**Six-axis robot arm for laying up solar cell strings**

**Who and why**
- A specialist maker of solar module equipment sells lay-up stations through dealers. Its customers lift soldered cell strings by hand and break cells.
- It needs a six-axis arm with a suction gripper. Dealers' fitters install and repair it with hand tools.

**Work**
- Payload 20 kg, gripper included, centred up to 120 mm in front of the tool face and 60 mm off its axis.
- Strings of five cells, 166 mm square at 172 mm pitch; later six. A string weighs under 0.1 kg, and cell heights vary by up to 3 mm.
- Reach from the base axis to the wrist centre: at least 1,550 mm.
- One string every 8 s, three shifts, with half a turn of the arm each way.
- At least 300° of turn about the base; any string can be turned end for end.
- Repeatability ±0.1 mm.

**Fits**
- Station frame: four M16 threads on a 290 mm square; foot within 420 mm square.
- Tool face: ISO 9409-1-50-4-M6.
- Supply: 400 V three-phase, 5 kVA; air at 6 bar. The controller has its own cabinet.

**Constraints**
- Mass with gripper: under 310 kg.
- No lubricant on cells or glass.
- With power off, the arm holds its load and still knows its position, even while a consumable is being replaced.
- All moving supply lines must survive the full turning range.

**Business**
- 800 a year.
- Works cost under 10,000 dollars.
- The maker is a machine builder with a foundry. It can't grind gear teeth, and large pieces are deburred by hand.

**Design reasoning**

**1. What the load asks of each joint**

The load's centre lies up to 230 mm ahead of the wrist centre and 60 mm off the axis, 238 mm in all. That is 20 × 9.81 × 0.238 = 47 N m on J4 or J5, and 12 N m on J6. At full stretch the lever from J2 is 1.80 m, so the load alone puts 350 N m on J2.

**2. Link lengths that keep the elbow bent**

The shoulder stands 190 mm out and 453 mm up. The upper arm is 675 mm. The forearm is 878 mm, on a line 150 mm above J3. Reach is 190 + 675 + √(878² + 150²) = 1,756 mm. At the required 1,550 mm, with the wrist level with the shoulder, the line from J2 through J3 to the wrist is still bent to 120°. An arm of exactly 1,550 mm would work there fully straight, where it can't move further out or control its speed well.

**3. Where the motors sit**

- *Elbow drive.* A parallel link could keep the J3 motor and reducer down at the shoulder. At the elbow their 12.1 kg cost J2 only 12.1 × 9.81 × 0.675 = 80 N m. The link would add a rod, a crank and two bearings, and restrict the fold. The drive goes on the elbow.
- *Wrist drives.* Motors at the elbow would need nested shafts through the forearm and more bevel gears. Two 50 mm frame motors in the wrist fork weigh 2.2 kg and cost J3 about 16 N m. They drive J5 and J6 through 450 and 340 mm toothed belts, and J6 through a mitre pair as well.
- *Base drive.* A motor on the J1 axis would push the cables outside, where they sweep the station. The motor stands beside the axis and drives a hollow reducer.

**4. Torque, joint by joint**

Cycloidal reducers carry J1 to J3 on their own main bearings. Strain wave reducers with crossed roller bearings carry J4 to J6. Efficiency is taken as 0.85 and 0.7.

| Joint | Motor × ratio × efficiency | Rated (rounded down), N m | Needed, N m |
|---|---|---|---|
| J1 | 8 × 120.7 × 0.85 | 800 | see below |
| J2 | 8 × 141 × 0.85 | 955 | about 850 |
| J3 | 4.1 × 121 × 0.85 | 412 (reducer's limit) | about 340 |
| J4 | 2.4 × 46.2 × 0.7 | 75 (reducer's limit) | about 50 |
| J5 | 1.1 × 80 × 0.7 | 61 | about 50 |
| J6 | 0.64 × 50 × 0.7 | 22 | 12 |

The J2 figure includes about 500 N m for the arm itself, estimated from 34 kg at 0.32 m, 32 kg at 0.8 m and 10 kg at 1.45 m. J1 peaks at 2,300 N m. These masses and the load come to some 150 kg m² about J1; even with 210 kg m² it accelerates at 11 rad/s². At 206°/s half a turn takes about 1.2 s, but two every 8 s heat the motor like a steady 2,300 × √(1.3 / 8) = 930 N m, above the rated 800. Half that torque takes 1.5 s and gives 660 N m, so the controller must keep to it.

**5. Iron near the base, aluminium beyond the elbow**

Base, turret and upper arm are ductile iron; elbow, forearm and wrist are A356. An aluminium upper arm of the same section would save about 21 kg, or 65 N m at J2, but bend some 2.4 times as far. Beyond J3 each kilogram has a longer lever, so aluminium wins there.

At 800 a year, sand casting suits these hollow shapes: cores form the rooms for motors, grease and cables, and patterns are cheap beside metal moulds. Castings generally have 1.2° draft, and the main seats of base and turret have 3 mm of stock.

**6. Gears without a gear grinder**

Teeth stay as hobbed and hardened; only bores and journals are ground. This keeps the cost down, and the play has to be small enough. The two J1 meshes have 0.06 mm each. Reduced through the gearing, that is about 0.12 mm at full reach, out of a 0.2 mm band. The play of reducers and other joints, and J1's distortion in hardening, have yet to be added. The J4 pair runs at 11.4 m/s, so it is helical, with 0.15 mm of backlash to allow for distortion in hardening.

**7. Fourteen lines through a turning base**

Six power cables, six encoder cables, one air tube and one signal cable rise through a 44 mm tube and fill 23 % of it. A direct run between the base and turret clamps has at most 170 mm inward and 187 mm upward. At ±170° that is 476°/m, and torsion-rated cable takes 360. So the harness first lies in a slack loop of 120 mm radius under the base's floor. About 1.1 m then shares the twist: some 155°/m. Between the clamps the lines are greased and untied. A galvanised bottom plate carries the loop, and an acetal ring guards the tube's mouth.

**8. Grease that stays in**

Lip seals and O-rings close the chambers of J1 to J4. The fast shafts of J1 to J4 have FKM lips; the J2 lip runs at 8.9 m/s. Seals at the reducers' outputs and J5's input aren't in the model yet; they must be ordered with the reducers. The cable tube in J1 and the cable sleeve in J4 meet their seals blind, so each ends in a 15° cone.

**9. Stopping, holding and remembering**

Every motor has a spring-applied brake and a multi-turn absolute encoder. Two back-up cells feed the encoders through separate diodes, so one holds the counts while the other is changed.

Without its belt, J5 or J6 would hang free of its brake and encoder. So before a change, a 2.5 mm hardened pin from the robot's box goes through the front of the fork into the hub of the driven pulley, inboard of the belt, which still slides off. There J5's 50 N m are only 50 / 80 = 0.63 N m and J6's 12 N m are 0.24 N m; the pin sees at most 0.63 N m / 1.53 mm³ = 410 N/mm². The holes meet once per turn of the pulley, every 4.5° of J5 or 7.2° of J6, and the controller stores such a pose for each joint. J1, J2 and J3 end on polyurethane buffers over necked steel pins. In an overrun the neck should bend before the casting gives, which has to be worked out; pin, buffer and screw are then renewed.

**10. A gripper for brittle strings**

One pair of cups serves each cell: ten cups of 6 N give 60 N for a string of about 1 N. Their bellows give some 6 mm. The cups hang from a slotted aluminium bar, so a bracket can be moved or added. A six-cell string is 5 × 172 + 166 = 1,026 mm long, and the bar is 1,100 mm.

**Making**

- Nine casting designs: sand cast, milled or faced, and painted.
- Shafts, tubes, flanges and stop pins: turned; gears also hobbed, hardened, and ground on bores and journals.
- Sheet covers, clamp plates and brackets: laser cut, with no moulds or press tools.
- Adapter and saddle: milled. Suction bar: sawn profile.
- Bought: motors, reducers, bearings, seals, belts, pulleys, mitre gears, connectors, split glands, valves and cups.

**Assembly and service**

1. Fit the wear ring and bottom plate under the base, then bolt it down with four M16.
2. Add cable tube, J1 reducer and centre gear; lower the turret and fit its motor.
3. Fit the J2 drive and upper arm.
4. Build the elbow aside with the J3 and J4 drives; screw it to the arm.
5. Add forearm flange, cable sleeve and forearm, then the bench-built wrist.
6. Fit the connector box behind the base and feed in the finished harness, plugs first. Split glands close round it, and it comes out the same way.
7. Fit belts and covers, grease the chambers, and set the zeros with a gauge in each joint's pair of 4 mm holes.
8. Add valves and suction bar.

**Check against the brief**

- Payload 20 kg at the stated offsets: met for static loads by calculation; the 47 N m lies only just under the 47.6 N m allowed at the flange about J4 and J5. J2's margin rests on estimated masses and must be confirmed.
- Strings: met for five cells; six need one more bracket with its cups and fittings, and the other brackets and tubes rearranged. Height variation of 3 mm: to be tested.
- Reach: met, 1,756 mm.
- One string in 8 s: two half turns take about 3 s; the reducers' life has to be worked out, and the full cycle, over three shifts, is to be tested.
- Base turn: met, 340° against 300°. Turning a string: met; the vacuum hose limits J6 to ±180°.
- Repeatability: to be tested.
- Frame and tool faces: met; the foot is 368 mm square (420 allowed), and the connector box overhangs it at the back, 8 mm above the frame.
- Supply: 400 V and 6 bar met. The motors are rated at 7.65 kW together, so the controller must cap their common draw at 5 kVA; whether the cycle then keeps to 8 s is to be tested.
- Mass: met on the estimate of about 277 kg against 310 kg; to be weighed.
- No escaping lubricant: to be tested over life.
- Holding with power off: every motor has a brake, but the brakes' torque and the cups' hold on a string are to be tested; J2's brake needs 850 / 141 = 6 N m. Changing the filter or a cup drops a held string: missed, until shut-off valves are added at both. Position memory: met by encoders and paired cells while a cell is changed; met while a wrist belt is, by the lock pin, which holds the driven pulley to well under a tooth. A belt that snaps before it is changed still lets its joint drop, and that joint's zero must then be set again. This drop stays open until the driven shafts have their own brakes.
- Supply lines: at the base, the twist is within the cable's rating. On J6 the vacuum hose allows ±180°, and the controller's range ends there; ±360° would wind the hose up, and ±180° turns any string. J4's cables take 200° / 0.59 m = 340°/m, within 360 if the whole run from elbow to fork shares it; J4, the loops at J2 and J3, and endurance are to be tested.
- Hand-tool service: met for harness, motors, belts and cells by plugs, split glands and setting holes; missed for the pressed bearings, which need a press. Centre gear and trunnion, the latter with its bevel shaft, must be stocked as spares with their bearings fitted, which ties up dealers' money.
- Works cost: not costed; quotes must show it under 10,000 dollars before release. Sand castings, hobbed teeth and laser-cut sheet serve it.

Trade-offs, and misses that stay open:

- With 20 kg at full reach, the stops of J1 and J2 absorb an overrun only up to about 80 % and 90 % of full speed (estimates). The controller must prevent faster ones. It can fail, so a safe stop from full speed is missed: the pins and buffers must be enlarged to take 1/0.8² = 1.56 times the energy on J1 and 1/0.9² = 1.23 times on J2, at the cost of some turning range. Today some 600 J over 9 mm make 67 kN on average; over the same 9 mm, J1 would see about 104 kN and J2 82 kN, and the peaks lie higher. Whether the sockets, the lugs and J1's M16 striker bear that, or need more metal or a longer give, has to be worked out. J3's stop takes 290 J; the load alone brings ½ × 20 × (1.13 × 4.15)² = 220 J, and wrist, forearm and rotor some 110 J more (estimate), so it must be enlarged too. The model has neither these stops nor the lifting frame yet, and both hold up its release.
- In some folded poses the wrist or tool can reach the turret or base; the controller must keep it away.
- The lifting eyes lie below the centre of mass, so slings must be lashed to the folded forearm. Anyone who forgets this can tip the robot, so safe lifting is missed. A bolt-on lifting frame must replace the eyes and put the lifting points above that centre; its strength and its room beside the folded arm have to be worked out.
- The two wrist motors have a special flange and must be ordered to size.

design.py (build123d, millimetres) builds the pieces and their assembly, and ends with product, the parts list, where each made piece names the folder of its shop programs. Its other words: bodies: what moves as one, the first standing still; joins: how the copies of a body hold; joints: a tree, each at 0 in the pose drawn; couples: gears, screws, belts and cables; cables: drawn only; order: each copy with the way it comes from, and how far; show: about six seconds of the product at work; stands: false if it is held, hung or bolted down; mounted: what a wall, door or bench holds; part_of: the larger machine; yearly: how many are made in a year; spec: the ratings, loads, sizes and flows of such a product; drives: what moves each axis; tools: tool points with their payload. Part 1 of 5:

FILE: design.py
"""Six-axis lay-up robot for solar cell strings, 20 kg, with its suction bar."""

import math
from collections import namedtuple
from contextlib import contextmanager
from functools import cache

from build123d import *


# ---------------------------------------------------------------- axes
SHOULDER_OUT, SHOULDER_UP = 190, 453  # J2 from the J1 axis and from the mounting face
UPPER_ARM = 675  # J2 to J3
ELBOW_OFFSET = 150  # J3 to the J4 line
FOREARM = 878  # along the J4 line to the wrist centre
HAND = 110  # wrist centre to the tool flange
J2, J4, J5 = (SHOULDER_OUT, SHOULDER_UP), (0, ELBOW_OFFSET), (FOREARM, 0)
AXIS = (0, 0)
POSE = {"J1": 0, "J2": 17, "J3": 36.4, "J4": 0, "J5": 36.6, "J6": 3.5}
RANGE = {"J1": (-170, 170), "J2": (-100, 155), "J3": (-160, 86), "J4": (-200, 200), "J5": (-135, 135), "J6": (-180, 180)}

ANCHOR_DEPTH = 28  # the anchor screws reach this far below the mounting face, into the frame of the lay-up station
BASE = Pos(0, 0, ANCHOR_DEPTH)
TURRET = BASE * Rot(0, 0, POSE["J1"])
UPPER = TURRET * Pos(SHOULDER_OUT, 0, SHOULDER_UP) * Rot(0, POSE["J2"], 0)
ELBOW = UPPER * Pos(0, 0, UPPER_ARM) * Rot(0, POSE["J3"], 0)
FORE = ELBOW * Pos(0, 0, ELBOW_OFFSET) * Rot(POSE["J4"], 0, 0)
WRIST = FORE * Pos(FOREARM, 0, 0) * Rot(0, POSE["J5"], 0)
TOOL = WRIST * Pos(HAND, 0, 0) * Rot(POSE["J6"], 0, 0)

# ---------------------------------------------------------------- shop standards
STOCK = 3  # machining stock on the castings
DRAFT = 1.2
PLAY = 0.04  # taken off every spigot that slides into its pilot bore
GRIP = 0.02  # added to a journal, or taken off a seat, that is pressed; half of it for most bearing rings
SLIP = 0.02  # added to the seat of an outer ring that is pushed in by hand
FLOAT = 0.4  # left behind a bearing that must not take the lengths' tolerances as preload
CORD, GROOVE_WIDTH, GROOVE_DEPTH = 2, 3, 1.5  # O-rings and their grooves
DOWELS = {4: 12, 6: 16, 10: 20}  # diamond pins, the length for each diameter; the round half is pressed in
DOWEL_LAND, DOWEL_WAIST = 0.2, 0.7  # the width of a diamond head's two lands, and the head across its relief, as shares of the diameter
# An end stop is a steel pin in a polyurethane sleeve. Its neck runs on, free, into the socket: in an overrun it bends there, under a force that the long shank's seat bears.
Stop = namedtuple("Stop", "name buffer neck shank")
LARGE_STOP, ELBOW_STOP = Stop("Large stop pin", "Large buffer", 20, 30), Stop("Stop pin", "Buffer", 16, 25)  # J1 and J2, in iron; J3, in aluminium
STOP_SOCKET, STOP_FREE, STOP_ROOT, STOP_THREAD = 44, 8, 1.5, 12  # the socket's depth, the neck's length in it, its root radius, and the thread in the floor
BUFFER_D, BUFFER_HIGH, BUFFER_STRETCH = 26, 16, 0.5
Thread = namedtuple("Thread", "pitch core clear head key")
METRIC = {3: Thread(0.5, 2.5, 3.4, 5.5, 2.5), 4: Thread(0.7, 3.3, 4.5, 7, 3), 5: Thread(0.8, 4.2, 5.5, 8.5, 4), 6: Thread(1, 5, 6.6, 10, 5),
          8: Thread(1.25, 6.8, 9, 13, 6), 10: Thread(1.5, 8.5, 11, 16, 8), 12: Thread(1.75, 10.2, 13.5, 18, 10), 16: Thread(2, 14, 18, 24, 14)}
POINT = 0.5 / math.tan(math.radians(70))  # length of a 140 degree drill point, per mm of diameter


# ---------------------------------------------------------------- drawing helpers
def polar(r, angle, centre=AXIS):
    return (centre[0] + r * math.cos(math.radians(angle)), centre[1] + r * math.sin(math.radians(angle)))


def circle_of(count, pcd, first=0, centre=AXIS):
    return [polar(pcd / 2, first + 360 * k / count, centre) for k in range(count)]


def corners(u, v, centre=AXIS):
    return [(centre[0] + a * u, centre[1] + b * v) for a, b in ((1, 1), (-1, 1), (-1, -1), (1, -1))]


def around(centre, places):
    return [(centre[0] + u, centre[1] + v, *r) for u, v, *r in places]


def oblong(u0, u1, v0, v1, r=0):
    return [(u0, v0, r), (u1, v0, r), (u1, v1, r), (u0, v1, r)]


def mirrored(half):
    """An outline that is symmetric about its first axis, from its upper half."""
    return [*half, *[(u, -v, *r) for u, v, *r in half[::-1] if v]]


def spot(side, at, level):
    """The point at `level` along the axis of `side`; `at` gives the other two coordinates in the order x, y, z."""
    point = list(at[:2])
    point.insert("XYZ".index(side[-1]), level)
    return Vector(point)


def heading(side):
    return spot(side, AXIS, sign(side))


def sign(side):
    return -1 if side[0] == "-" else 1


def stand(side, at, level, spin=0):
    """A place whose z looks toward `side`."""
    return Plane(spot(side, at, level), (0, 1, 0) if side[-1] == "X" else (1, 0, 0), heading(side)).location * Rot(0, 0, spin)


def outline(axis, points, level):
    """A closed wire through (u, v) or (u, v, corner radius), square to `axis`."""
    places, runs = [spot(axis, p, level) for p in points], []
    for k, here in enumerate(places):
        r = points[k][2] if len(points[k]) > 2 else 0
        back, on = (places[k - 1] - here).normalized(), (places[(k + 1) % len(places)] - here).normalized()
        half = math.radians(back.get_angle(on)) / 2
        runs.append((here + back * (r / math.tan(half)), here + (back + on).normalized() * (r / math.sin(half) - r), here + on * (r / math.tan(half))) if r else (here,))
    edges = []
    for run, following in zip(runs, runs[1:] + runs[:1]):
        if len(run) > 1:
            edges.append(Edge.make_three_point_arc(*run))
        if (following[0] - run[-1]).length > 1e-6:
            edges.append(Edge.make_line(run[-1], following[0]))
    return Wire(edges)


def prism(axis, points, start, end, taper=0, edge=0):
    """The outline extruded from start to end; taper leans its walls in, edge rounds its far rim."""
    face, way = Face(outline(axis, points, start)), spot(axis, AXIS, end - start)
    face = face if face.normal_at().dot(way) > 0 else -face
    with BuildPart() as solid:
        extrude(face, amount=way.length, dir=way.normalized(), taper=taper)
        if edge:
            fillet(solid.faces().sort_by(Axis((0, 0, 0), way))[-1].edges(), edge)
    return solid.part


def drafted(axis, points, low, parting, high):
    """The outline at the parting, leaning in to both sides of it."""
    return prism(axis, points, parting, low, DRAFT) + prism(axis, points, parting, high, DRAFT)


def block(x0, x1, y0, y1, z0, z1):
    return Solid.make_box(x1 - x0, y1 - y0, z1 - z0, Plane((x0, y0, z0)))


def rod(axis, at, d, start, end, taper=0):
    plane, length = Plane(stand(("+" if end > start else "-") + axis[-1], at, start)), abs(end - start)
    return Solid.make_cone(d / 2, d / 2 - length * math.tan(math.radians(taper)), length, plane) if taper else Solid.make_cylinder(d / 2, length, plane)


def chamfered(profile):
    """(diameter, z) points, where a third number breaks that corner at 45 degrees."""
    points = []
    for k, (d, z, *size) in enumerate(profile):
        for other in (profile[k - 1], profile[(k + 1) % len(profile)]) if size else ():
            step = size[0] / math.hypot((other[0] - d) / 2, other[1] - z)
            points.append((d + (other[0] - d) * step, z + (other[1] - z) * step))
        if not size:
            points.append((d, z))
    return points


def turned(profile, axis="Z", at=AXIS):
    """A body of revolution from (diameter, level, corner radius) points."""
    section = Face(outline("Y", [(d / 2, *rest) for d, *rest in profile], 0))
    return stand("+" + axis, at, 0) * Solid.revolve(section, 360, Axis.Z)


def less(*solids):
    add(list(solids), mode=Mode.SUBTRACT)


def within(solid):
    add(solid, mode=Mode.INTERSECT)


# ---------------------------------------------------------------- machined features
# side: where the cutter comes from; top and floor: coordinates along that axis; turn: places a slanted feature
Bore = namedtuple("Bore", "name side at d top floor island lead cored turn", defaults=(0, 0, 0, None))
Flat = namedtuple("Flat", "name side box top floor r turn", defaults=(10, None))
Holes = namedtuple("Holes", "name side at d top depth kind turn", defaults=("drill", None))  # kind: drill, tap, ream, counterbore
Keyway = namedtuple("Keyway", "name width bore top floor")
Rim = namedtuple("Rim", "name side box top size turn", defaults=(0.4, None))  # a chamfer round a square face


def groove(name, side, at, ring, level):
    """The face groove for an O-ring of that bore."""
    return Bore(name, side, at, ring + CORD + GROOVE_WIDTH, level, level - GROOVE_DEPTH * sign(side), island=ring + CORD - GROOVE_WIDTH)


def stop_cuts(stop, side, at, seat):
    """The socket takes the blow on a stop pin; the screw in its floor only keeps the pin in."""
    floor = seat - STOP_SOCKET * sign(side)
    return [Bore("Stop socket", side, at, stop.shank, seat, floor, lead=0.3), Holes("Stop thread", side, [at], 6, floor, STOP_THREAD, "tap")]


def socket_backing(stop, start):
    """The boss round a stop's socket and its thread inside a hollow link, from `start` below the seat."""
    d, end = stop.shank + 18, 2 - STOP_SOCKET - STOP_THREAD
    return turned([(0, -start), (d, -start), (d - 2, -STOP_SOCKET - 5, 5), (18, end, 3), (0, end)])


def dowel_cut(unit, side, level, centre=AXIS):
    """The hole for the dowel that clocks a link on its reducer's output."""
    at, d = unit.dowel
    return Holes("Output dowel hole", side, around(centre, [at]), d - GRIP, level, DOWELS[d] / 2, "ream")


def zero_hole(side, at, level):
    """Two of these, one in each link, take the pins of the setting gauge when the joint stands at zero."""
    return Holes("Zero hole", side, [at], 4, level, 5, "ream")


def drill_depth(holes):
    """How deep the drill's full diameter goes: a tap and a reamer need room below them."""
    return holes.depth + {"tap": 3 * METRIC.get(holes.d, METRIC[3]).pitch, "ream": 1}.get(holes.kind, 0)


def keyway_top(bore, width):
    """DIN 6885: from the axis to the roof of the hub's keyway."""
    return bore / 2 + {3: 1.4, 6: 2.8}[width]


def cutters(cut):
    if isinstance(cut, Keyway):
        return [block(0, keyway_top(cut.bore, cut.width), -cut.width / 2, cut.width / 2, *sorted((cut.top, cut.floor)))]
    if isinstance(cut, Rim):
        rim, foot = oblong(*cut.box), cut.top - cut.size * sign(cut.side)
        solids = [prism(cut.side, rim, foot, cut.top) - prism(cut.side, rim, foot, cut.top, 45)]
    elif isinstance(cut, Flat):
        solids = [prism(cut.side, oblong(*cut.box, cut.r), cut.floor, cut.top)]
    elif isinstance(cut, Bore):
        high, c = abs(cut.top - cut.floor), cut.lead
        if cut.island:
            profile = [(cut.island, 0), (cut.d, 0), (cut.d, high), *([(cut.island - 2 * c, high), (cut.island, high - c)] if c else [(cut.island, high)])]
        else:
            profile = [(0, 0), (cut.d, 0), *([(cut.d, high - c), (cut.d + 2 * c, high)] if c else [(cut.d, high)]), (0, high)]
        solids = [stand(cut.side, cut.at, cut.floor) * turned(profile)]
    else:
        core, deep = METRIC[cut.d].core if cut.kind == "tap" else cut.d, drill_depth(cut)
        steps = [(cut.d, -cut.depth), (core, -cut.depth)] if cut.kind == "tap" else []
        tool = turned([(0, 0), (cut.d, 0), *steps, (core, -deep), (0, -deep - (cut.kind != "counterbore") * POINT * core)])
        solids = [stand(cut.side, at, cut.top) * tool for at in cut.at]
    return [cut.turn * solid for solid in solids] if cut.turn else solids


def machine(cuts):
    """Takes the features off the piece that is being built."""
    less(*[solid for cut in cuts for solid in cutters(cut)])


def threads(cuts):
    """The tapped holes of a bought unit."""
    found = []
    for cut in (c for c in cuts if isinstance(c, Holes) and c.kind == "tap"):
        for at in cut.at:
            mouth = spot(cut.side, at, cut.top)
            found.append({"male": False, "d": cut.d, "pitch": METRIC[cut.d].pitch, "from": list(mouth), "to": list(mouth - heading(cut.side) * cut.depth)})
    return found


# ---------------------------------------------------------------- gear teeth
PRESSURE_ANGLE, BACKLASH = math.radians(20), 0.06  # the play of a mesh; half of it comes off each gear
Teeth = namedtuple("Teeth", "module count start end helix backlash", defaults=(0, BACKLASH))  # the hob's module; a positive helix is right-handed


def pitch_radius(teeth):
    return teeth.module * teeth.count / 2 / math.cos(math.radians(teeth.helix))


def face_angle(teeth):
    """The pressure angle as seen along the axis."""
    return math.atan(math.tan(PRESSURE_ANGLE) / math.cos(math.radians(teeth.helix)))


def helix_lead(teeth):
    return 2 * math.pi * pitch_radius(teeth) / math.tan(math.radians(teeth.helix))


def half_tooth(teeth, r):
    """The angle from a tooth's middle to its involute flank at radius r, in degrees."""
    angle = face_angle(teeth)
    slope = math.acos(min(1, pitch_radius(teeth) * math.cos(angle) / r))
    return math.degrees((math.pi - teeth.backlash / teeth.module) / (2 * teeth.count) + math.tan(angle) - angle - math.tan(slope) + slope)


def tip_diameter(teeth):
    return round(2 * (pitch_radius(teeth) + teeth.module), 2)


def tooth_gaps(teeth):
    """What the hob takes off a blank; where the teeth start, one stands on +x."""
    m, n, pitch, width = teeth.module, teeth.count, pitch_radius(teeth), teeth.end - teeth.start
    root, tip = pitch - 1.25 * m, pitch + 1.1 * m
    foot = max(root, pitch * math.cos(face_angle(teeth)))
    edges = []
    for k in range(n):
        point = lambda r, hand, tooth=k: (*polar(r, 360 * tooth / n + hand * half_tooth(teeth, r)), teeth.start)
        for hand in (-1, 1):
            edges.append(Edge.make_three_point_arc(*[point(r, hand) for r in (foot, 0.6 * foot + 0.4 * tip, tip)]))
            if foot > root:
                edges.append(Edge.make_line(point(root, hand), point(foot, hand)))
        edges += [Edge.make_line(point(tip, -1), point(tip, 1)), Edge.make_line(point(root, 1), point(root, -1, k + 1))]
    gaps = Face(Wire.make_circle(tip + m, Plane.XY.offset(teeth.start)), [Wire(edges)])
    return Solid.extrude_linear_with_rotation(gaps, (0, 0, teeth.start), (0, 0, width), 360 * width / helix_lead(teeth)) if teeth.helix else Solid.extrude(gaps, (0, 0, width))


def centres(a, b):
    return round(pitch_radius(a) + pitch_radius(b), 2)


def meshing(driver, phase, follower, toward):
    """The follower's angle at which its gaps take the driver's teeth; it lies in the direction `toward`."""
    return toward + 180 + 180 / follower.count + (toward - phase) * driver.count / follower.count


# ================================================================ bought units
# AC servo motors, each with its spring-applied brake and multi-turn absolute encoder; shaft along +z, sockets toward +y, or toward -z on the wrist motors
Motor = namedtuple("Motor", "name frame pilot pcd screw flange shaft reach stator brake cap grams seal", defaults=(None,))
MOTOR_SEAL, PILOT_HIGH = (25, 40, 7), 2.5  # the large motor and that of J4 have a lip seal in the nose, since the shafts of J1 and J4 stand in the grease
BIG_MOTOR = Motor("AC servo motor 110 frame, 2.5 kW, 8 N m, 400 V 7 A, 24 V brake, 17 bit absolute encoder, FKM oil seal", 110, 95, 130, 8, 12, 19, 45, 122, 34, 24, 9800, MOTOR_SEAL)
J3_MOTOR = Motor("AC servo motor 100 frame, 1.3 kW, 4.1 N m, 400 V 4 A, 24 V brake, 17 bit absolute encoder", 100, 95, 115, 6, 10, 19, 40, 94, 32, 22, 5800)
J4_MOTOR = Motor("AC servo motor 80 frame, 750 W, 2.4 N m, 400 V 2.5 A, 24 V brake, 17 bit absolute encoder, FKM oil seal", 80, 70, 90, 5, 8, 19, 35, 78, 32, 22, 3000, MOTOR_SEAL)
# The two wrist motors are sized to fit between the covers, as if made to order: their flange follows no catalogue
J5_MOTOR = Motor("AC servo motor 50 frame, 400 W, 1.1 N m, 400 V 1.4 A, 24 V brake, 17 bit absolute encoder", 50, 30, 56, 4, 8, 10, 20, 70, 26, 18, 1250)
J6_MOTOR = Motor("AC servo motor 50 frame, 200 W, 0.64 N m, 400 V 0.8 A, 24 V brake, 17 bit absolute encoder", 50, 30, 56, 4, 8, 10, 20, 52, 26, 18, 950)
KEY = {19: 6, 10: 3}  # DIN 6885 key width for each shaft
MOTOR_KEY = 22
END_SCREW = {19: 6, 10: 4}  # thread in the shaft's end
SHOULDER = {19: 6, 10: 3}  # from the motor's face to the shaft's shoulder
# Power and encoder plugs differ in their shells and threads, so none locks in another's socket
Plug = namedtuple("Plug", "name thread nose boss d high tail")
BIG_PLUG, BIG_ENCODER_PLUG = Plug("Large plug", 16, 8, 6, 21, 24, 26), Plug("Large encoder plug", 10, 8, 6, 17, 24, 26)
SMALL_PLUG, SMALL_ENCODER_PLUG = Plug("Small plug", 12, 6, 2, 15, 18, 16), Plug("Small encoder plug", 8, 6, 2, 11, 18, 16)


def motor_holes(motor, centre=AXIS, turn=0):
    return circle_of(4, motor.pcd, 45 + turn, centre)


def in_wrist(motor):
    return motor.frame <= 50


def plugs_of(motor):
    return (SMALL_PLUG, SMALL_ENCODER_PLUG) if in_wrist(motor) else (BIG_PLUG, BIG_ENCODER_PLUG)


def sockets(motor):
    """The power socket and the encoder socket: on the side of the brake and of the cap, or, on the wrist motors, both at the back, just under the cover."""
    power, back = plugs_of(motor)[0], -motor.stator - motor.brake
    if in_wrist(motor):
        places = [("-Z", (x, -4), back - motor.cap - power.boss) for x in (10, -10)]
    else:
        places = [("+Y", (hand * 0.6 * power.d, back + hand * length / 2), motor.frame / 2 + power.boss) for hand, length in ((1, motor.brake), (-1, motor.cap))]
    return [Holes("Socket", side, [at], plug.thread, level, plug.nose + 0.5, "tap") for plug, (side, at, level) in zip(plugs_of(motor), places)]


def sockets_on(motor, part):
    pairs, on_brake = list(zip(plugs_of(motor), sockets(motor))), 0 if in_wrist(motor) else 1
    return pairs[:on_brake] if part == "brake" else pairs[on_brake:]


def socket_boss(plug, cut):
    return stand(cut.side, cut.at[0], cut.top) * rod("Z", AXIS, plug.d, 0, -3 * plug.boss)


def motor_section(motor):
    """A square whose corners are notched to clear the flange screws."""
    half = motor.frame / 2
    notch = motor.pcd / 2 * math.sqrt(0.5) - METRIC[motor.screw].head / 2 - 1
    if in_wrist(motor):
        return mirrored([(half, half - 7), (half - 7, half), (7 - half, half), (-half, half - 7)])
    return mirrored([(half, notch, 3), (notch, notch, 6), (notch, half, 3), (-notch, half, 3), (-notch, notch, 6), (-half, notch, 3)])


def motor_flange_cut(motor):
    if in_wrist(motor):
        return Holes("Flange threads", "+Z", motor_holes(motor), motor.screw, 0, motor.flange - 1, "tap")
    return Holes("Flange holes", "+Z", motor_holes(motor), METRIC[motor.screw].clear, 0, motor.flange, "counterbore")


def shaft_end_cut(shaft, side, level):
    return Holes("End thread", side, [AXIS], END_SCREW[shaft], level, 3 * END_SCREW[shaft], "tap")


def key_on(shaft, start, end):
    """DIN 6885: an h9 key at its nominal width, whose flanks seat in the hub's keyway."""
    width = KEY[shaft]
    return prism("X", oblong(-width / 2, width / 2, start, end, width / 2 - 0.01), shaft / 2 - 1.8, keyway_top(shaft, KEY[shaft]) - 0.2)


def journal_of(motor):
    return motor.seal[0] if motor.seal else motor.shaft + 4


def make_motor_stator(motor):
    half = motor.frame / 2
    with BuildPart() as stator:
        add(prism("Z", oblong(-half, half, -half, half, 3), 0, -motor.flange))
        add(prism("Z", motor_section(motor), -motor.flange, -motor.stator))
        add(turned(chamfered([(0, 0), (motor.pilot - PLAY, 0), (motor.pilot - PLAY, PILOT_HIGH, 0.5), (0, PILOT_HIGH)])))
        less(rod("Z", AXIS, motor.frame / 2 + 1, -motor.stator, -14), rod("Z", AXIS, journal_of(motor) + 0.1, -14, PILOT_HIGH))
        if motor.seal:
            less(rod("Z", AXIS, motor.seal[1], PILOT_HIGH - motor.seal[2], PILOT_HIGH))
        machine([motor_flange_cut(motor)])
    return stator.part


def make_motor_rotor(motor):
    d, back, magnets, step = motor.shaft - PLAY / 2, -motor.stator - motor.brake, motor.frame / 2, SHOULDER[motor.shaft]
    with BuildPart() as rotor:
        add(turned(chamfered([(0, back - 3), (d, back - 3), (d, back + 8), (magnets, back + 8), (magnets, back + 12), (d, back + 12), (d, 4 - motor.stator), (magnets, 4 - motor.stator),
                              (magnets, -16), (journal_of(motor), -16), (journal_of(motor), step), (d, step), (d, motor.reach, 0.5), (0, motor.reach)])))
        add(key_on(motor.shaft, step + 3, min(step + 3 + MOTOR_KEY, motor.reach - 2)))
        machine([shaft_end_cut(motor.shaft, "+Z", motor.reach)])
    return rotor.part


def make_motor_brake(motor):
    back = -motor.stator - motor.brake
    with BuildPart() as brake:
        add(prism("Z", motor_section(motor), -motor.stator, back, edge=1))
        for plug, cut in sockets_on(motor, "brake"):
            add(socket_boss(plug, cut))
            machine([cut])
        less(rod("Z", AXIS, motor.shaft + 0.1, back, 0), rod("Z", AXIS, motor.frame / 2 + 1, back + 7.7, back + 12.3))
    return brake.part


def make_motor_encoder(motor):
    back, half = -motor.stator - motor.brake, motor.frame * 0.43
    with BuildPart() as encoder:
        add(prism("Z", mirrored([(half, half / 2, 4), (half / 2, half, 4), (-half / 2, half, 4), (-half, half / 2, 4)]), back, back - motor.cap, edge=3))
        for plug, cut in sockets_on(motor, "encoder"):
            add(socket_boss(plug, cut))
            machine([cut])
        less(rod("Z", AXIS, motor.frame * 0.4, back, back - 4))
    return encoder.part


def make_plug(plug):
    """Angled, keyed plug; its cable leaves along +x."""
    with BuildPart() as body:
        add(turned([(0, -plug.nose), (plug.thread, -plug.nose), (plug.thread, 0), (plug.d, 0), (plug.d, plug.high, plug.d / 5), (0, plug.high)]))
        add(rod("X", (0, plug.high / 2), plug.d * 0.75, 0, plug.tail))
    return body.part


# Two-stage cycloidal reducers; z = 0 is the seat of the case's flange and the output looks toward +z
Cycloidal = namedtuple("Cycloidal", "name flange thick body back front carrier out bore pins sun planet cranks crank case_holes case_screw out_holes out_screw dowel grams")


def clusters(outer, inner, first):
    """Three groups of six screws, between the cranks."""
    return [polar(pcd / 2, first + 120 * k + a) for k in range(3) for pcd, angles in ((outer, (-24, -8, 8, 24)), (inner, (-11, 11))) for a in angles]


J1_REDUCER = Cycloidal("cycloidal reducer, hollow, size 100C, 36.9 to 1, 980 N m", 250, 20, 208, -26, 28, 212, 62, 56, 52, Teeth(1.5, 55, 47, 58), Teeth(1.5, 38, 48, 58),
                       (143, 323), 24, circle_of(14, 230), 10, [polar(92, a + b) for a in (24, 73, 199, 253) for b in (0, 14)], 12, (polar(92, 55), 10), 19500)
J2_REDUCER = Cycloidal("cycloidal reducer, size 100N, 141 to 1, 1000 N m", 189, 14, 160, -42, 19, 140, 26, 34, 40, Teeth(0.8, 18, 7, 21), Teeth(0.8, 63, 8, 20),
                       (0, 120, 240), 18, circle_of(16, 174, 11.25), 8, clusters(114, 82, 60), 8, (polar(32, 60), 6), 11600)
J3_REDUCER = Cycloidal("cycloidal reducer, size 42N, 121 to 1, 412 N m", 159, 12, 134, -36, 16, 116, 22, 34, 40, Teeth(0.8, 18, 7, 17), Teeth(0.8, 54, 8, 16),
                       (0, 120, 240), 14, circle_of(16, 146, 11.25), 6, clusters(96, 70, 60), 6, (polar(28, 60), 6), 6300)
CARRIER_BEARING = (36, 46)  # the seat in the J1 carrier for the centre gear's lower bearing


def main_bore(unit):
    return unit.body - 28


def carrier_cut(unit):
    return Holes("Output threads", "+Z", unit.out_holes, unit.out_screw, unit.out, 2 * unit.out_screw, "tap")


def dowel_seat(unit):
    """The hole in a reducer's output that the link's dowel slides into."""
    at, d = unit.dowel
    return Holes("Dowel hole", "+Z", [at], d, unit.out, DOWELS[d] / 2, "ream")


def make_cycloidal_case(unit):
    """Pin housing, with the outer races of the two angular-contact main bearings."""
    body = unit.body - PLAY
    with BuildPart() as case:
        add(turned(chamfered([(main_bore(unit), unit.back), (body, unit.back, 1), (body, 0), (unit.flange, 0, 0.5), (unit.flange, unit.thick, 0.5), (body - 1, unit.thick), (body - 1, unit.front), (main_bore(unit), unit.front)])))
        machine([Holes("Flange holes", "+Z", unit.case_holes, METRIC[unit.case_screw].clear, unit.thick, unit.thick, "counterbore")])
    return case.part


def make_cycloidal_carrier(unit):
    """Output carrier with its two cycloid discs, bored for the cranks and pocketed for their spur gears."""
    core, face = main_bore(unit) - 0.1, unit.carrier - PLAY
    with BuildPart() as carrier:
        add(turned(chamfered([(unit.bore, unit.back + 2), (core, unit.back + 2), (core, unit.front + 0.1), (face, unit.front + 0.1), (face, unit.out, 0.5), (unit.bore, unit.out)])))
        for angle in unit.cranks:
            at = polar(centres(unit.sun, unit.planet), angle)
            less(rod("Z", at, tip_diameter(unit.planet) + 1.5, unit.planet.start - 2, unit.out), rod("Z", at, unit.crank + 0.1, unit.back + 7.9, unit.out),
                 rod("Z", at, unit.crank + 4.1, unit.back + 15.9, unit.back + 32.1))
        if unit is J1_REDUCER:
            less(rod("Z", AXIS, 88, CARRIER_BEARING[1], unit.out), rod("Z", AXIS, GEAR_BEARING[1] + SLIP, *CARRIER_BEARING), rod("Z", AXIS, 72, CARRIER_BEARING[0] - 2, CARRIER_BEARING[0]))
        machine([carrier_cut(unit), dowel_seat(unit)])
    return carrier.part


def make_cycloidal_crank(unit):
    gear = unit.planet
    with BuildPart() as crank:
        add(rod("Z", AXIS, tip_diameter(gear), gear.start, gear.end))
        less(tooth_gaps(gear))
        add([rod("Z", AXIS, unit.crank, unit.back + 8, gear.start), rod("Z", AXIS, unit.crank + 4, unit.back + 16, unit.back + 32)])  # journals, and the cams that swing the discs
    return crank.part


# Strain wave reducers with their crossed roller output bearings; z = 0 is the flange's seat and the output looks toward +z
StrainWave = namedtuple("StrainWave", "name ratio flange flange_z body back nose front out_d out bore shoulder tip case_holes case_screw out_holes out_screw dowel grams")
J4_REDUCER = StrainWave("strain wave reducer, hollow shaft, size 32, 30 to 1, 75 N m average", 30, 147, (0, 11), 115, -32, 112, 16, 97, 25, 36, -38, -38, circle_of(12, 132, 15), 5, circle_of(12, 72, 15), 5, ((36, 0), 4), 3100)
J5_REDUCER = StrainWave("strain wave reducer, size 20, 80 to 1, 61 N m average", 80, 88, (-8, 0), 72, -8, 72, 24, 56, 30, 0, -1, -18, circle_of(12, 80, 15), 3, circle_of(8, 40, 22.5), 5, ((-20, 0), 4), 1000)
J6_REDUCER = StrainWave("strain wave reducer, size 17, 50 to 1, 34 N m average", 50, 79, (0, 8), 62, -26, 62, 17, 52, 21, 0, -45.5, -62.5, circle_of(8, 71, 22.5), 3, circle_of(8, 42, 22.5), 4, ((-21, 0), 4), 700)
J4_INPUT_D, J4_INPUT_HOLES = 54, circle_of(6, 45)
SMALL_SHAFT, KEY_LONG, KEY_INSET = 10, 12, 2


def wave_sizes(unit):
    """The flexible cup's diameter, the diameter of the input where it leaves the housing, and where the cup begins and ends."""
    return unit.body - 16, J4_INPUT_D if unit.bore else 22, unit.back + 9, unit.out - 12


def wave_output_cut(unit):
    return Holes("Output threads", "+Z", unit.out_holes, unit.out_screw, unit.out, 1.75 * unit.out_screw, "tap")


def wave_input_cut(unit):
    return Holes("Input threads", "-Z", J4_INPUT_HOLES, 4, unit.tip, 11, "tap") if unit.bore else shaft_end_cut(SMALL_SHAFT, "-Z", unit.tip)


def key_seat(z):
    return Flat("Key seat", "+X", (-1.5, 1.5, z, z + KEY_LONG), SMALL_SHAFT / 2, SMALL_SHAFT / 2 - 1.8, 1.5)


def make_wave_housing(unit):
    cup, shaft, start, _ = wave_sizes(unit)
    low, high = unit.flange_z
    with BuildPart() as housing:
        add([rod("Z", AXIS, unit.flange, low, high), rod("Z", AXIS, unit.body - PLAY, unit.back, high), rod("Z", AXIS, unit.nose - PLAY, high, unit.front)])
        less(rod("Z", AXIS, shaft + 0.1, unit.back, start), rod("Z", AXIS, cup + 0.1, start - 0.1, unit.front))
        machine([Holes("Flange holes", "+Z", unit.case_holes, METRIC[unit.case_screw].clear, high, high - low, "counterbore")])
    return housing.part


def make_wave_output(unit):
    cup, _, start, end = wave_sizes(unit)
    face, bore = unit.out_d - PLAY, unit.bore and unit.bore + 8
    with BuildPart() as output:
        add(turned(chamfered([(bore, end), (cup - 2, end), (cup - 2, start), (cup, start), (cup, unit.front + 0.1), (face, unit.front + 0.1), (face, unit.out, 0.5), (bore, unit.out)])))
        machine([wave_output_cut(unit), dowel_seat(unit)])
    return output.part


def make_wave_input(unit):
    cup, shaft, start, end = wave_sizes(unit)
    wave = [(cup - 2.2, start), (cup - 2.2, start + 8)]
    with BuildPart() as generator:
        if unit.bore:
            add(turned([(unit.bore, unit.tip), (shaft - PLAY, unit.tip), (shaft - PLAY, start), *wave, (unit.bore + 7.9, start + 8), (unit.bore + 7.9, unit.out - 1), (unit.bore, unit.out - 1)]))
        else:
            d = SMALL_SHAFT - PLAY / 2
            add(turned(chamfered([(0, unit.tip), (d, unit.tip, 0.5), (d, unit.shoulder), (shaft, unit.shoulder), (shaft, start), *wave, (0, start + 8)])))
            machine([key_seat(unit.tip + KEY_INSET)])
        machine([wave_input_cut(unit)])
    return generator.part


# Ball bearings (bore, outside, width) and lip seals (shaft, outside, width)
GEAR_BEARING, WRIST_BEARING, BEVEL_BEARING = (60, 78, 10), (40, 52, 7), (10, 22, 6)
TUBE_SEAL, SHAFT_SEAL = (50, 72, 8), (35, 52, 7)


def make_bearing_ring(size, outer):
    bore, outside, width = size
    race, track = bore + 0.32 * (outside - bore), bore + 0.7 * (outside - bore)
    with BuildPart() as ring:
        if outer:
            add(turned(chamfered([(race + 0.6, 0), (outside, 0, 0.3), (outside, width, 0.3), (race + 0.6, width)])))
            less(rod("Z", AXIS, track + 0.6, 0.3 * width - PLAY, 0.7 * width + PLAY))
        else:
            add([rod("Z", AXIS, race, 0, width), rod("Z", AXIS, track, 0.3 * width, 0.7 * width)])
            less(rod("Z", AXIS, bore, 0, width))
    return ring.part


def make_lip_seal(size):
    """The open side, toward the grease, is at +z."""
    shaft, outside, width = size
    with BuildPart() as seal:
        add(turned([(shaft + 3, 0), (outside, 0), (outside, width), (outside - 4, width), (outside - 4, 2), (shaft + 6, 2), (shaft + 5, width - 1), (shaft + 1, width - 1), (shaft, width - 2)]))
    return seal.part


def make_o_ring(bore):
    with BuildPart() as ring:
        Torus((bore + CORD) / 2, CORD / 2)
    return ring.part


# Wrist belts, HTD 5M x 9, each on two pulleys of the same size
BELT_PITCH, BELT_WIDTH, PULLEY_TEETH = 5, 9, 20
BELT_LAND, BELT_BACK, BELT_TOOTH = 0.57, 1.15, [(1.45, 0), (1.25, 1.2), (0.6, 2.0)]
PULLEY_R = PULLEY_TEETH * BELT_PITCH / (2 * math.pi)
PULLEY_LONG, PULLEY_FACE, PULLEY_FLOOR = 23, (11, 22), 17.5
J5_BELT, J6_BELT = 450, 340


def belt_span(length):
    return (length - PULLEY_TEETH * BELT_PITCH) / 2


def belt_point(span, s, out):
    """The point s along the pitch line, clockwise from the top of the first pulley, and `out` outside it."""
    wrap, r = math.pi * PULLEY_R, PULLEY_R + out
    s %= 2 * (span + wrap)
    if s < span:
        return (s, r)
    if s < span + wrap:
        return polar(r, 90 - math.degrees((s - span) / PULLEY_R), (span, 0))
    if s < 2 * span + wrap:
        return (2 * span + wrap - s, -r)
    return polar(r, -90 - math.degrees((s - 2 * span - wrap) / PULLEY_R))


def make_belt(length):
    span, r = belt_span(length), PULLEY_R + BELT_BACK
    tooth = [(-u, h) for u, h in BELT_TOOTH] + BELT_TOOTH[::-1]
    with BuildPart() as belt:
        add(prism("Z", oblong(-r, span + r, -r, r, r), -BELT_WIDTH / 2, BELT_WIDTH / 2))
        less(prism("Z", [belt_point(span, k * BELT_PITCH + u, -BELT_LAND - h) for k in range(length // BELT_PITCH) for u, h in tooth], -BELT_WIDTH, BELT_WIDTH))
    return belt.part


def make_pulley(outer):
    """It has one flange, outside on the motor and inside on the driven shaft, so the belt is guided both ways and still slides off."""
    low, high = PULLEY_FACE
    gap = [(-u - 0.15, h + 0.15 * bool(h)) for u, h in BELT_TOOTH] + [(u + 0.15, h + 0.15 * bool(h)) for u, h in BELT_TOOTH[::-1]]
    with BuildPart() as pulley:
        add(prism("Z", [polar(PULLEY_R - BELT_LAND - 0.05 - h, math.degrees((k * BELT_PITCH + u) / PULLEY_R)) for k in range(PULLEY_TEETH) for u, h in gap], low, high))
        add([rod("Z", AXIS, 13, 0, 1), rod("Z", AXIS, 20, 1, low), rod("Z", AXIS, 36, *((high, PULLEY_LONG) if outer else (low - 1, low)))])
        less(rod("Z", AXIS, SMALL_SHAFT, 0, PULLEY_LONG), rod("Z", AXIS, 15, PULLEY_FLOOR, PULLEY_LONG))
        machine([Keyway("Keyway", KEY[SMALL_SHAFT], SMALL_SHAFT, 0, PULLEY_FLOOR)])
        if not outer:
            less(rod("X", (0, LOCK_Y - TRUNNION_Y[1]), LOCK_D, -11, 0))  # takes the lock pin, inboard of the belt
    return pulley.part


MITRE_MODULE, MITRE_TEETH, MITRE_FACE, MITRE_HUB = 1.5, 20, 7, (11, 28)  # the hub is measured from the pitch cone's apex
MITRE_SHIM = (10, 16, 0.5)  # behind each hub; picked in steps of 0.1 to set the mesh


def make_mitre_gear():
    m, pitch, c = MITRE_MODULE, MITRE_MODULE * MITRE_TEETH / 2, math.sqrt(0.5)
    inner, back = 1 - MITRE_FACE * c / pitch, pitch / c
    on_cone = lambda r, across: Vector(pitch + (r - back) * c, across, pitch - (r - back) * c)
    radii = [back + m * h for h in (-1.5, -0.7, 0, 0.5, 1)]
    flank = [(r, r * math.radians(half_tooth(Teeth(m, MITRE_TEETH / c, 0, MITRE_FACE), r)) - 0.04) for r in radii]
    heel = [on_cone(r, w) for r, w in flank] + [on_cone(r, -w) for r, w in flank[::-1]]
    tooth = Solid.make_loft([Wire.make_polygon([p * f for p in heel]) for f in (0.99, inner + 0.02)], ruled=True)
    root = on_cone(back - 1.25 * m, 0)
    with BuildPart() as gear:
        add(turned([(SMALL_SHAFT, MITRE_HUB[0]), (2 * root.X * MITRE_HUB[0] / root.Z, MITRE_HUB[0]), (2 * root.X, root.Z), (22, root.Z + root.X - 11), (22, MITRE_HUB[1]), (SMALL_SHAFT, MITRE_HUB[1])]))
        add([Rot(0, 0, 360 * k / MITRE_TEETH) * tooth for k in range(MITRE_TEETH)])
        machine([Keyway("Keyway", KEY[SMALL_SHAFT], SMALL_SHAFT, *MITRE_HUB)])
    return gear.part


# Fasteners and fittings
def hexagon(flats):
    return circle_of(6, flats / math.cos(math.radians(30)))


def make_screw(d, length):
    """ISO 4762."""
    size = METRIC[d]
    with BuildPart() as screw:
        add(turned(chamfered([(0, -length), (d, -length, min(0.12 * d, 0.6)), (d, 0), (size.head, 0), (size.head, d, 0.09 * d), (0, d)])))
        less(prism("Z", hexagon(size.key), 0.45 * d, d))
    return screw.part


def make_washer(bore, outside, thick):
    with BuildPart() as washer:
        add(turned([(bore, 0), (outside, 0), (outside, thick), (bore, thick)]))
    return washer.part


def make_dowel(d, length):
    """A diamond pin: its head bears on two lands and is relieved along x, so it clocks a link and leaves the centring to the pilot."""
    land, waist, head = DOWEL_LAND * d / 2, DOWEL_WAIST * d / 2, d - PLAY
    with BuildPart() as dowel:
        add(turned(chamfered([(0, 0), (d, 0, d / 10), (d, length / 2), (head, length / 2), (head, length, d / 10), (0, length)])))
        less(*[prism("Z", mirrored([(hand * waist, 0), (hand * land, d / 2), (hand * d, d / 2)]), length / 2, length) for hand in (1, -1)])
    return dowel.part


def make_hex_part(flats, high, bore):
    with BuildPart() as part:
        add(prism("Z", hexagon(flats), 0, high))
        less(rod("Z", AXIS, bore, 0, high))
    return part.part


def make_key():
    with BuildPart() as key:
        add(key_on(SMALL_SHAFT, 0, KEY_LONG))
    return key.part


def make_eye_bolt():
    """DIN 580 M16."""
    with BuildPart() as bolt:
        add(turned([(0, -27), (16, -27), (16, 0), (35, 0), (35, 6), (24, 12), (0, 12)]))
        add(Solid.make_torus(24.5, 7, Plane(stand("+Y", (0, 33), 0, 90))))
    return bolt.part


def make_grease_plug():
    with BuildPart() as plug:
        add(turned(chamfered([(0, -8), (10, -8, 0.6), (10, 0), (14, 0), (14, 3, 0.5), (0, 3)])))
        less(prism("Z", hexagon(5), -2, 3))
    return plug.part


def make_drain_plug():
    with BuildPart() as plug:
        add(turned(chamfered([(0, -10), (10, -10, 0.6), (10, 0, 0.6), (0, 0)])))
        less(prism("Z", hexagon(5), -5, 0))
    return plug.part


def buffer_foot(stop):
    """A buffer stands on its pin's shoulder, or on the seat if the socket is too narrow for it."""
    return -STOP_FREE if stop.shank > BUFFER_D else 0


def make_buffer(stop):
    """It is stretched over its pin's lip, and grips the neck."""
    bore = stop.neck - BUFFER_STRETCH
    with BuildPart() as buffer:
        add(turned([(bore, buffer_foot(stop), STOP_ROOT), (BUFFER_D, buffer_foot(stop)), (BUFFER_D, BUFFER_HIGH, 1), (bore, BUFFER_HIGH, STOP_ROOT)]))
    return buffer.part


def make_gland():
    """One half of a flanged harness clamp; two close round a cuff, and stay apart so that their band squeezes it."""
    with BuildPart() as gland:
        add(prism("Z", oblong(-GLAND_HALF, GLAND_HALF, -GLAND_HALF, GLAND_HALF, 7), 0, GLAND_FLANGE, edge=1))
        add(turned([(0, -4), (GLAND_SPIGOT, -4), (GLAND_SPIGOT, GLAND_FLANGE), (45, GLAND_FLANGE), (43, 12), (46, 13), (46, 17), (GLAND_NECK, 18), (GLAND_NECK, GLAND_LONG, 2), (0, GLAND_LONG)]))
        less(rod("Z", AXIS, SLEEVE_D - SQUEEZE, -4, GLAND_LONG), rod("Z", AXIS, *CUFF_COLLAR), *[rod("Z", at, METRIC[5].clear, 0, GLAND_FLANGE) for at in GLAND_HOLES])
        split(bisect_by=Plane.XZ.offset(GLAND_GAP / 2))
    return gland.part


def make_cuff(bundle):
    """A gland's slit rubber insert, whose collar takes the pull."""
    with BuildPart() as cuff:
        add([rod("Z", AXIS, SLEEVE_D, -4, CUFF_END), rod("Z", AXIS, *CUFF_COLLAR)])
        less(rod("Z", AXIS, bundle - SQUEEZE, -4, CUFF_END), block(-0.1, 0.1, 0, SLEEVE_D, -4, CUFF_END))
    return cuff.part


def make_band_clamp():
    with BuildPart() as clamp:
        add([rod("Z", AXIS, GLAND_NECK + 1.4, 0, 7), rod("Y", (GLAND_NECK / 2 + 3.5, 3.5), 6.6, -8, 8)])
        less(rod("Z", AXIS, GLAND_NECK, -1, 8))
    return clamp.part


def make_sleeve_holder(kind):
    """A ring for the harness sleeve on a foot, which opens on a hinge and shuts with a catch; the sleeve runs along y, or leans away from the foot."""
    ring = Pos(0, *kind.ring) * Rot(kind.lean, 0, 0)
    with BuildPart() as holder:
        add(prism("Z", oblong(-HOLDER_HOLES[0][0] - 7, HOLDER_HOLES[0][0] + 7, -10, 10, 4), 0, HOLDER_FOOT))
        add([block(-12, 12, -8, 8, HOLDER_FOOT, kind.ring[1] - 10), ring * rod("Y", AXIS, 46, -9, 9), *[ring * rod("Y", polar(23, angle), 6, -7, 7) for angle in (35, 145)]])
        less(ring * rod("Y", AXIS, SLEEVE_D + 4, -20, 20), *[rod("Z", at, METRIC[5].clear, 0, HOLDER_FOOT) for at in HOLDER_HOLES])
    return holder.part


def make_entry_frame():
    """A frame that parts along its row of slit rubber grommets, which seal and grip the J3 and J4 leads."""
    with BuildPart() as frame:
        add(prism("Y", oblong(*ENTRY_FRAME, 5), HOOD_Y[1], HOOD_Y[1] + ENTRY_THICK, edge=1))
        less(*[rod("Y", (x, LEAD_Z), d + 0.2, HOOD_Y[1], HOOD_Y[1] + ENTRY_THICK) for name, places in LEAD_X.items() for x, d in zip(places, LEADS[name])],
             *[rod("Y", at, METRIC[4].clear, HOOD_Y[1], HOOD_Y[1] + ENTRY_THICK) for at in ENTRY_HOLES])
    return frame.part


def make_connector(size):
    """Heavy-duty bulkhead connector with its hood and locking levers."""
    outline_of = lambda wide, more, r: oblong(-wide, wide, -size.half - more, size.half + more, r)
    with BuildPart() as connector:
        add(prism("Z", outline_of(22, 18, 5), 0, 4))
        add(prism("Z", outline_of(21, 5, 6), 4, 28))
        add(prism("Z", outline_of(22, 6, 7), 28, 78, taper=4, edge=6))
        add([block(-25, 25, y - 5, y + 5, 14, 40) for y in (9 - size.half, size.half - 9)])
        add([rod("Z", AXIS, 30, 78, 92), prism("Z", outline_of(16, 0, 3), 0, -CONNECTOR_BACK)])
        less(*[rod("Z", at, METRIC[4].clear, 0, 4) for at in size.holes])
    return connector.part


def make_round_socket():
    """M16 panel socket for the tool's signals."""
    with BuildPart() as socket:
        add([rod("Z", AXIS, 16, -8, 0), prism("Z", hexagon(22), 0, 4), rod("Z", AXIS, 17, 4, 16)])
        less(rod("Z", AXIS, 12, 10, 16))
    return socket.part

def make_air_coupling():
    """M12 bulkhead push-in fitting for 8 mm tube on both sides."""
    with BuildPart() as coupling:
        add([rod("Z", AXIS, 12, -10, 0), prism("Z", hexagon(15), 0, 5), rod("Z", AXIS, 13, 5, 16)])
        less(rod("Z", AXIS, 8.2, -10, 16))
    return coupling.part


def make_battery_holder():
    """Two cradles along y, whose lips snap over the cells; each cell has its own contacts."""
    axis = CELL_PLACES[0][1]
    with BuildPart() as holder:
        add(prism("Z", oblong(-17.5, 17.5, -36, 36, 4), 0, 2))
        add(block(-17.5, 17.5, -CELL_LONG / 2 - 2, CELL_LONG / 2 + 2, 2, axis + 2.5))
        less(*[rod("Y", at, CELL_D, -CELL_LONG / 2, CELL_LONG / 2) for at in CELL_PLACES], *[block(-18, 18, y, y + 14, 4, axis + 3) for y in (-CELL_LONG / 2, CELL_LONG / 2 - 14)])
        less(*[rod("Z", at, METRIC[3].clear, 0, 2) for at in BATTERY_HOLES])
    return holder.part


def make_cell():
    with BuildPart() as cell:
        add(turned(chamfered([(0, 0), (CELL_D, 0, 0.5), (CELL_D, CELL_LONG - 1.2, 0.5), (5.1, CELL_LONG - 1.2), (5.1, CELL_LONG), (0, CELL_LONG)])))
    return cell.part


def make_ejector():
    """Vacuum ejector with its supply and blow-off solenoid valves; the ports lie along x."""
    with BuildPart() as ejector:
        add(prism("Z", oblong(-28, 28, -16, 16, 2), 0, 46, edge=1.5))
        add([prism("Z", oblong(-26, 0, -14, 14, 4), 46, 74, edge=3), prism("X", oblong(-14, 14, 4, 28, 2), -28, -40), rod("X", (0, EJECTOR_PORT), 14, -40, -52), rod("X", (0, 60), 9, -26, -36)])
        machine(EJECTOR_CUTS)
    return ejector.part


def make_silencer():
    with BuildPart() as silencer:
        add([rod("Z", AXIS, 8, -6, 0), prism("Z", oblong(-12, 12, -12, 12, 2), 0, 16, edge=1.5)])
    return silencer.part


def make_vacuum_switch():
    with BuildPart() as switch:
        add([rod("Z", AXIS, 8, -7, 0), prism("Z", oblong(-13, 13, -14, 14, 2), 0, 32, edge=1.5)])
        less(prism("Z", oblong(-8, 8, -10, 10, 1), 31.4, 32))
    return switch.part


def make_filter():
    with BuildPart() as body:
        add(turned([(5, -7), (10, -7), (10, 0), (14, 0), (14, 14), (19, 16), (19, 28), (17, 29), (17, 44), (19, 45), (19, 52), (14, 54), (14, FILTER_LONG), (8.2, FILTER_LONG), (8.2, 52), (5, 52)]))
    return body.part


def make_tee():
    """Push-in branch tee, M5, for 6 mm tube along x."""
    with BuildPart() as tee:
        add([rod("Z", AXIS, 5, -4, 0), prism("Z", hexagon(8), 0, 4), rod("Z", AXIS, 8, 4, TEE_HIGH), rod("X", (0, TEE_HIGH), 11, -TEE_HALF, TEE_HALF)])
        less(rod("X", (0, TEE_HIGH), 6.2, -TEE_HALF, TEE_HALF), rod("Z", AXIS, 2.5, -4, TEE_HIGH))
    return tee.part


def make_union_tee():
    """Push-in tee for three 6 mm tubes: two along x, one at +z."""
    with BuildPart() as tee:
        add([rod("X", AXIS, 11, -TEE_HALF, TEE_HALF), rod("Z", AXIS, 10, 0, TEE_HALF)])
        less(rod("X", AXIS, 6.2, -TEE_HALF, TEE_HALF), rod("Z", AXIS, 6.1, 0, TEE_HALF))
    return tee.part


def make_y_piece():
    """Push-in Y: one 8 mm tube at -x, two of 6 mm at +x."""
    with BuildPart() as piece:
        add([rod("X", AXIS, 14, -24, -4), prism("X", oblong(-13, 13, -7.5, 7.5, 7), -4, 24)])
        less(rod("X", AXIS, 8.2, -24, 0), *[rod("X", (y, 0), 6.2, -2, 24) for y in (-6, 6)])
    return piece.part


def make_cup_fitting():
    with BuildPart() as fitting:
        add([turned(chamfered([(0, 0), (5, 0), (5, 4.5, 0.5), (0, 4.5)])), prism("Z", hexagon(8), 0, -3), rod("Z", AXIS, 4.5, -3, -7)])
        less(rod("Z", AXIS, 2.2, -7, 4.5))
    return fitting.part


def make_suction_cup():
    """The bellows gives some 6 mm, so that all ten cups land softly on cells of uneven height."""
    outside = [(6.9, -3), (6.9, -7), (13.8, -10.1), (13.8, -10.8), (10.5, -13.9), (15, -CUP_LONG)]
    with BuildPart() as cup:
        add(turned([*outside, *[(d - 2.4, z) for d, z in outside[::-1]]]))
    return cup.part


def make_slot_nut():
    """Its shoulders bear on the slot's lips at z = 0; the slot runs along x."""
    with BuildPart() as nut:
        add(prism("X", [(5.5, 0), (5.5, -1.5), (3, -4), (-3, -4), (-5.5, -1.5), (-5.5, 0), (-3, 0), (-3, 1.2), (3, 1.2), (3, 0)], -6, 6))
        less(rod("Z", AXIS, 5, -4, 2))
    return nut.part


# ================================================================ base
DRUM_D, DRUM_TOP, DRUM_WALL = 360, 186, 27
FOOT_HALF, FOOT_THICK = 184, 22
ANCHORS, FOOT_DOWELS = corners(145, 145), corners(166, 118) + corners(118, 166)
NECK_BACK, NECK_HALF, NECK_Z = -195, 88, (8, 136)
NECK_WINDOW = oblong(-56, 56, 20, 92, 12)
NECK_HOLES = [(y, z) for y in (-74, 74) for z in (30, 72, 114)]
J1_SEAT, DECK_UNDER, SUMP_Z = 118, 96, (66, 78)
TUBE_SEAT, TUBE_HOLES = 82, circle_of(4, 66, 45)
J1_STOP_R, J1_STOP_SEAT = 194, 170
J1_STOP_AT = (-J1_STOP_R - 1, 0)  # its socket clears the drum
J1_LUG_BACK, J1_LUG_HALF, J1_LUG_UNDER = J1_STOP_AT[0] - 26, 32, J1_STOP_SEAT - STOP_SOCKET - STOP_THREAD - 8  # the stop's lug reaches down into a recess of the connector box
J1_CASE_RING, J1_HUB_RING, J2_RING, J3_RING, TUBE_RING, SLEEVE_RING = 213, 204, 130, 107, 53, 37  # O-rings
BASE_CLAMP_AT, BASE_CLAMP_EAR, CLAMP_PLATE_THICK = (0, 58), 65, 4  # the harness is clamped in the neck's window, from the connector box
BASE_CLAMP_HOLES = circle_of(2, 2 * BASE_CLAMP_EAR, 0, BASE_CLAMP_AT)
WEAR_RING_D, WEAR_RING_SEAT, WEAR_RING_UNDER, WEAR_RING_HOLES = 84, SUMP_Z[0] + 2, 63, circle_of(2, 70, 90)  # it leads the harness into the J1 tube
DRAIN, DRAIN_MOUTH = (0, 84), DRUM_D / 2  # the J1 grease leaves by the far side
# The bottom plate shuts the cable room and carries the harness's loop; it lies in a recess, with its screw heads above the mounting face
BOTTOM_RECESS, BOTTOM_SEAT, BOTTOM_THICK, BOTTOM_PLAY, BOTTOM_HOLES = 338, 7, 2, 0.4, circle_of(6, 322, 30)


def base_outside():
    with BuildPart() as outside:
        add(drafted("Z", oblong(-FOOT_HALF, FOOT_HALF, -FOOT_HALF, FOOT_HALF, 10), -STOCK, FOOT_THICK - 1, FOOT_THICK + 1))
        top = DRUM_D - 2 * (DRUM_TOP - FOOT_THICK) * math.tan(math.radians(DRAFT))
        add(turned([(0, FOOT_THICK - 1), (DRUM_D + 4, FOOT_THICK - 1), (DRUM_D + 3, FOOT_THICK + 6), (top + 3, DRUM_TOP, 2), (0, DRUM_TOP)]))
        add(turned([(0, FOOT_THICK - 1), (DRUM_D + 28, FOOT_THICK - 1), (DRUM_D + 4, FOOT_THICK + 6, 16), (DRUM_D - 2, FOOT_THICK + 24), (0, FOOT_THICK + 24)])
            & prism("Z", oblong(-FOOT_HALF + 1.5, FOOT_HALF - 1.5, -FOOT_HALF + 1.5, FOOT_HALF - 1.5), FOOT_THICK - 1, FOOT_THICK + 24, DRAFT))  # the drum flares into the foot
        add(drafted("Z", oblong(NECK_BACK - STOCK - 2, -140, -NECK_HALF - 1, NECK_HALF + 1, 6), NECK_Z[0], FOOT_THICK - 1, NECK_Z[1]))
        add(prism("Z", oblong(J1_LUG_BACK, -160, -J1_LUG_HALF, J1_LUG_HALF, 14), J1_LUG_UNDER, J1_STOP_SEAT + 2))
        add([rod("Z", (-159, y), 24, NECK_Z[1] - 2, DRUM_TOP - 18, DRAFT) for y in (-74, 74)])  # bosses on top of the neck
    return outside.part


def base_pockets():
    """The reducer's pocket and grease sump from above, the cable room from below."""
    inside, bore = DRUM_D - 2 * DRUM_WALL, J1_REDUCER.body - 2 * STOCK
    return [turned([(0, DRUM_TOP + 1), (inside + 2, DRUM_TOP + 1), (inside - 2, J1_SEAT - 3, 8), (262, J1_SEAT - 3), (258, J1_SEAT + STOCK), (bore + 1, J1_SEAT + STOCK), (bore - 1, SUMP_Z[1], 6),
                    (92, SUMP_Z[1]), (88, TUBE_SEAT + STOCK), (0, TUBE_SEAT + STOCK)]),
            turned([(0, -STOCK - 1), (inside + 4, -STOCK - 1), (inside - 1, DECK_UNDER, 10), (252, DECK_UNDER, 8), (246, SUMP_Z[0], 12), (0, SUMP_Z[0])])]


def base_window():
    return prism("X", NECK_WINDOW, NECK_BACK - 10, -132)


@cache
def base_casting():
    with BuildPart() as casting:
        add(base_outside())
        less(*base_pockets(), base_window())
        add(prism("Y", oblong(-9, 9, DRAIN[1] - 9, DECK_UNDER + 1, 4), 112, 160))  # carries the drain across the cable room
    return casting.part


BASE_CUTS = [
    Flat("Mounting face", "-Z", (-FOOT_HALF - 18, FOOT_HALF + 12, -FOOT_HALF - 12, FOOT_HALF + 12), -STOCK - 1, 0, 40),
    Flat("Datum edge", "-Z", (FOOT_HALF - 1, FOOT_HALF + 24, -60, 60), 0, FOOT_THICK + 3),
    Flat("Side datum edge", "-Z", (-60, 60, FOOT_HALF - 1, FOOT_HALF + 24), 0, FOOT_THICK + 3),
    Holes("Anchor holes", "-Z", ANCHORS, METRIC[16].clear, 0, FOOT_THICK + 2),
    Holes("Dowel holes", "-Z", FOOT_DOWELS, 10, 0, FOOT_THICK + 3, "ream"),
    Holes("Anchor spot faces", "+Z", ANCHORS, 32, FOOT_THICK + 5, 5, "counterbore"),
    Bore("J1 reducer seat", "+Z", AXIS, 266, J1_SEAT + STOCK, J1_SEAT, cored=J1_REDUCER.body - 2 * STOCK),
    Bore("J1 reducer pilot", "+Z", AXIS, J1_REDUCER.body, J1_SEAT, J1_SEAT + J1_REDUCER.back - 2, lead=0.5, cored=J1_REDUCER.body - 8),
    groove("O-ring groove", "+Z", AXIS, J1_CASE_RING, J1_SEAT),
    Bore("Cable tube seat", "+Z", AXIS, 94, TUBE_SEAT + STOCK, TUBE_SEAT),
    Bore("Cable tube pilot", "+Z", AXIS, TUBE_SEAL[0], TUBE_SEAT, SUMP_Z[0] - 1, lead=0.5),
    groove("Cable tube O-ring groove", "+Z", AXIS, TUBE_RING, TUBE_SEAT),
    Holes("J1 case threads", "+Z", J1_REDUCER.case_holes, 10, J1_SEAT, 24, "tap"),
    Holes("Cable tube threads", "+Z", TUBE_HOLES, 5, TUBE_SEAT, 8, "tap"),
    Flat("Stop seat", "+Z", (J1_LUG_BACK - 12, 1 - DRUM_D / 2, -J1_LUG_HALF - 12, J1_LUG_HALF + 12), J1_STOP_SEAT + 2, J1_STOP_SEAT, 9),
    *stop_cuts(LARGE_STOP, "+Z", J1_STOP_AT, J1_STOP_SEAT),
    *[Flat("Connector box seat", "-X", box, NECK_BACK - STOCK - 2, NECK_BACK, 25)
      for box in ((-NECK_HALF - 12, NECK_HALF + 12, NECK_Z[0] - 12, J1_LUG_UNDER - 3), *[(*sorted((hand * (J1_LUG_HALF + 3), hand * (NECK_HALF + 12))), 80, NECK_Z[1] + 28) for hand in (-1, 1)])],
    Holes("Connector box threads", "-X", NECK_HOLES, 6, NECK_BACK, 12, "tap"),
    Holes("Harness clamp threads", "-X", BASE_CLAMP_HOLES, 6, NECK_BACK, 12, "tap"),
    Bore("Wear ring seat", "-Z", AXIS, WEAR_RING_D + 6, WEAR_RING_SEAT - STOCK, WEAR_RING_SEAT),
    Holes("Wear ring threads", "-Z", WEAR_RING_HOLES, 4, WEAR_RING_SEAT, 7.5, "tap"),
    Bore("Bottom plate recess", "-Z", AXIS, BOTTOM_RECESS, 0, BOTTOM_SEAT, lead=0.5, cored=DRUM_D - 2 * DRUM_WALL + 4),
    Holes("Bottom plate threads", "-Z", BOTTOM_HOLES, 4, BOTTOM_SEAT, 8, "tap"),
    Holes("J1 grease drain", "+Y", [DRAIN], 8, DRAIN_MOUTH + 1, 84),
    Holes("J1 grease drain thread", "+Y", [DRAIN], 10, DRAIN_MOUTH + 1, 14, "tap"),
    zero_hole("+Y", (0, DRUM_TOP - 10), DRUM_D / 2 - 1),
]


def make_base():
    with BuildPart() as base:
        add(base_casting())
        machine(BASE_CUTS)
    return base.part


# Connector box, behind the base
BOX_BACK, BOX_HALF, BOX_Z, BOX_WALL = -269, 120, (8, 138), 7
PANEL_THICK = 4
PANEL_HOLES = [(y, z) for y in (-BOX_HALF + 9, 0, BOX_HALF - 9) for z in (BOX_Z[0] + 9, BOX_Z[1] - 9)]
BOX_FLOOR = NECK_BACK - 8
BASE_CLAMP_SEAT = BOX_FLOOR + 1.5
Connector = namedtuple("Connector", "at half holes")  # its place on the panel, and half its insert's length
CONNECTORS = POWER_CONNECTOR, SIGNAL_CONNECTOR = Connector((-34, 73), 39, corners(16, 51.5)), Connector((34, 73), 29, corners(16, 41.5))  # sizes 16B and 10B: neither hood fits the other
CONNECTOR_BACK, AIR_INLET = 12, (-88, 50)
SITE_EARTH = (-250, 108)  # outside, in a blind thread
HARNESS_EARTH, HARNESS_EARTH_SEAT = (-96, 86), BOX_FLOOR - 12  # inside, on a boss and screw of its own
BATTERY_AT, BATTERY_HOLES, LID_HOLES = (86, 73), [(0, -32), (0, 32)], [(0, -45), (0, 45)]
CELL_D, CELL_LONG, CELL_PLACES = 14.3, 50.3, [(-8.6, 9.5), (8.6, 9.5)]  # size AA; one keeps the counts while the other is changed
BOARD_AT, BOARD_SIZE, BOARD_HOLES, BOARD_THICK, STANDOFF = (-78, 96), (40, 44), corners(16, 18), 1.6, 10
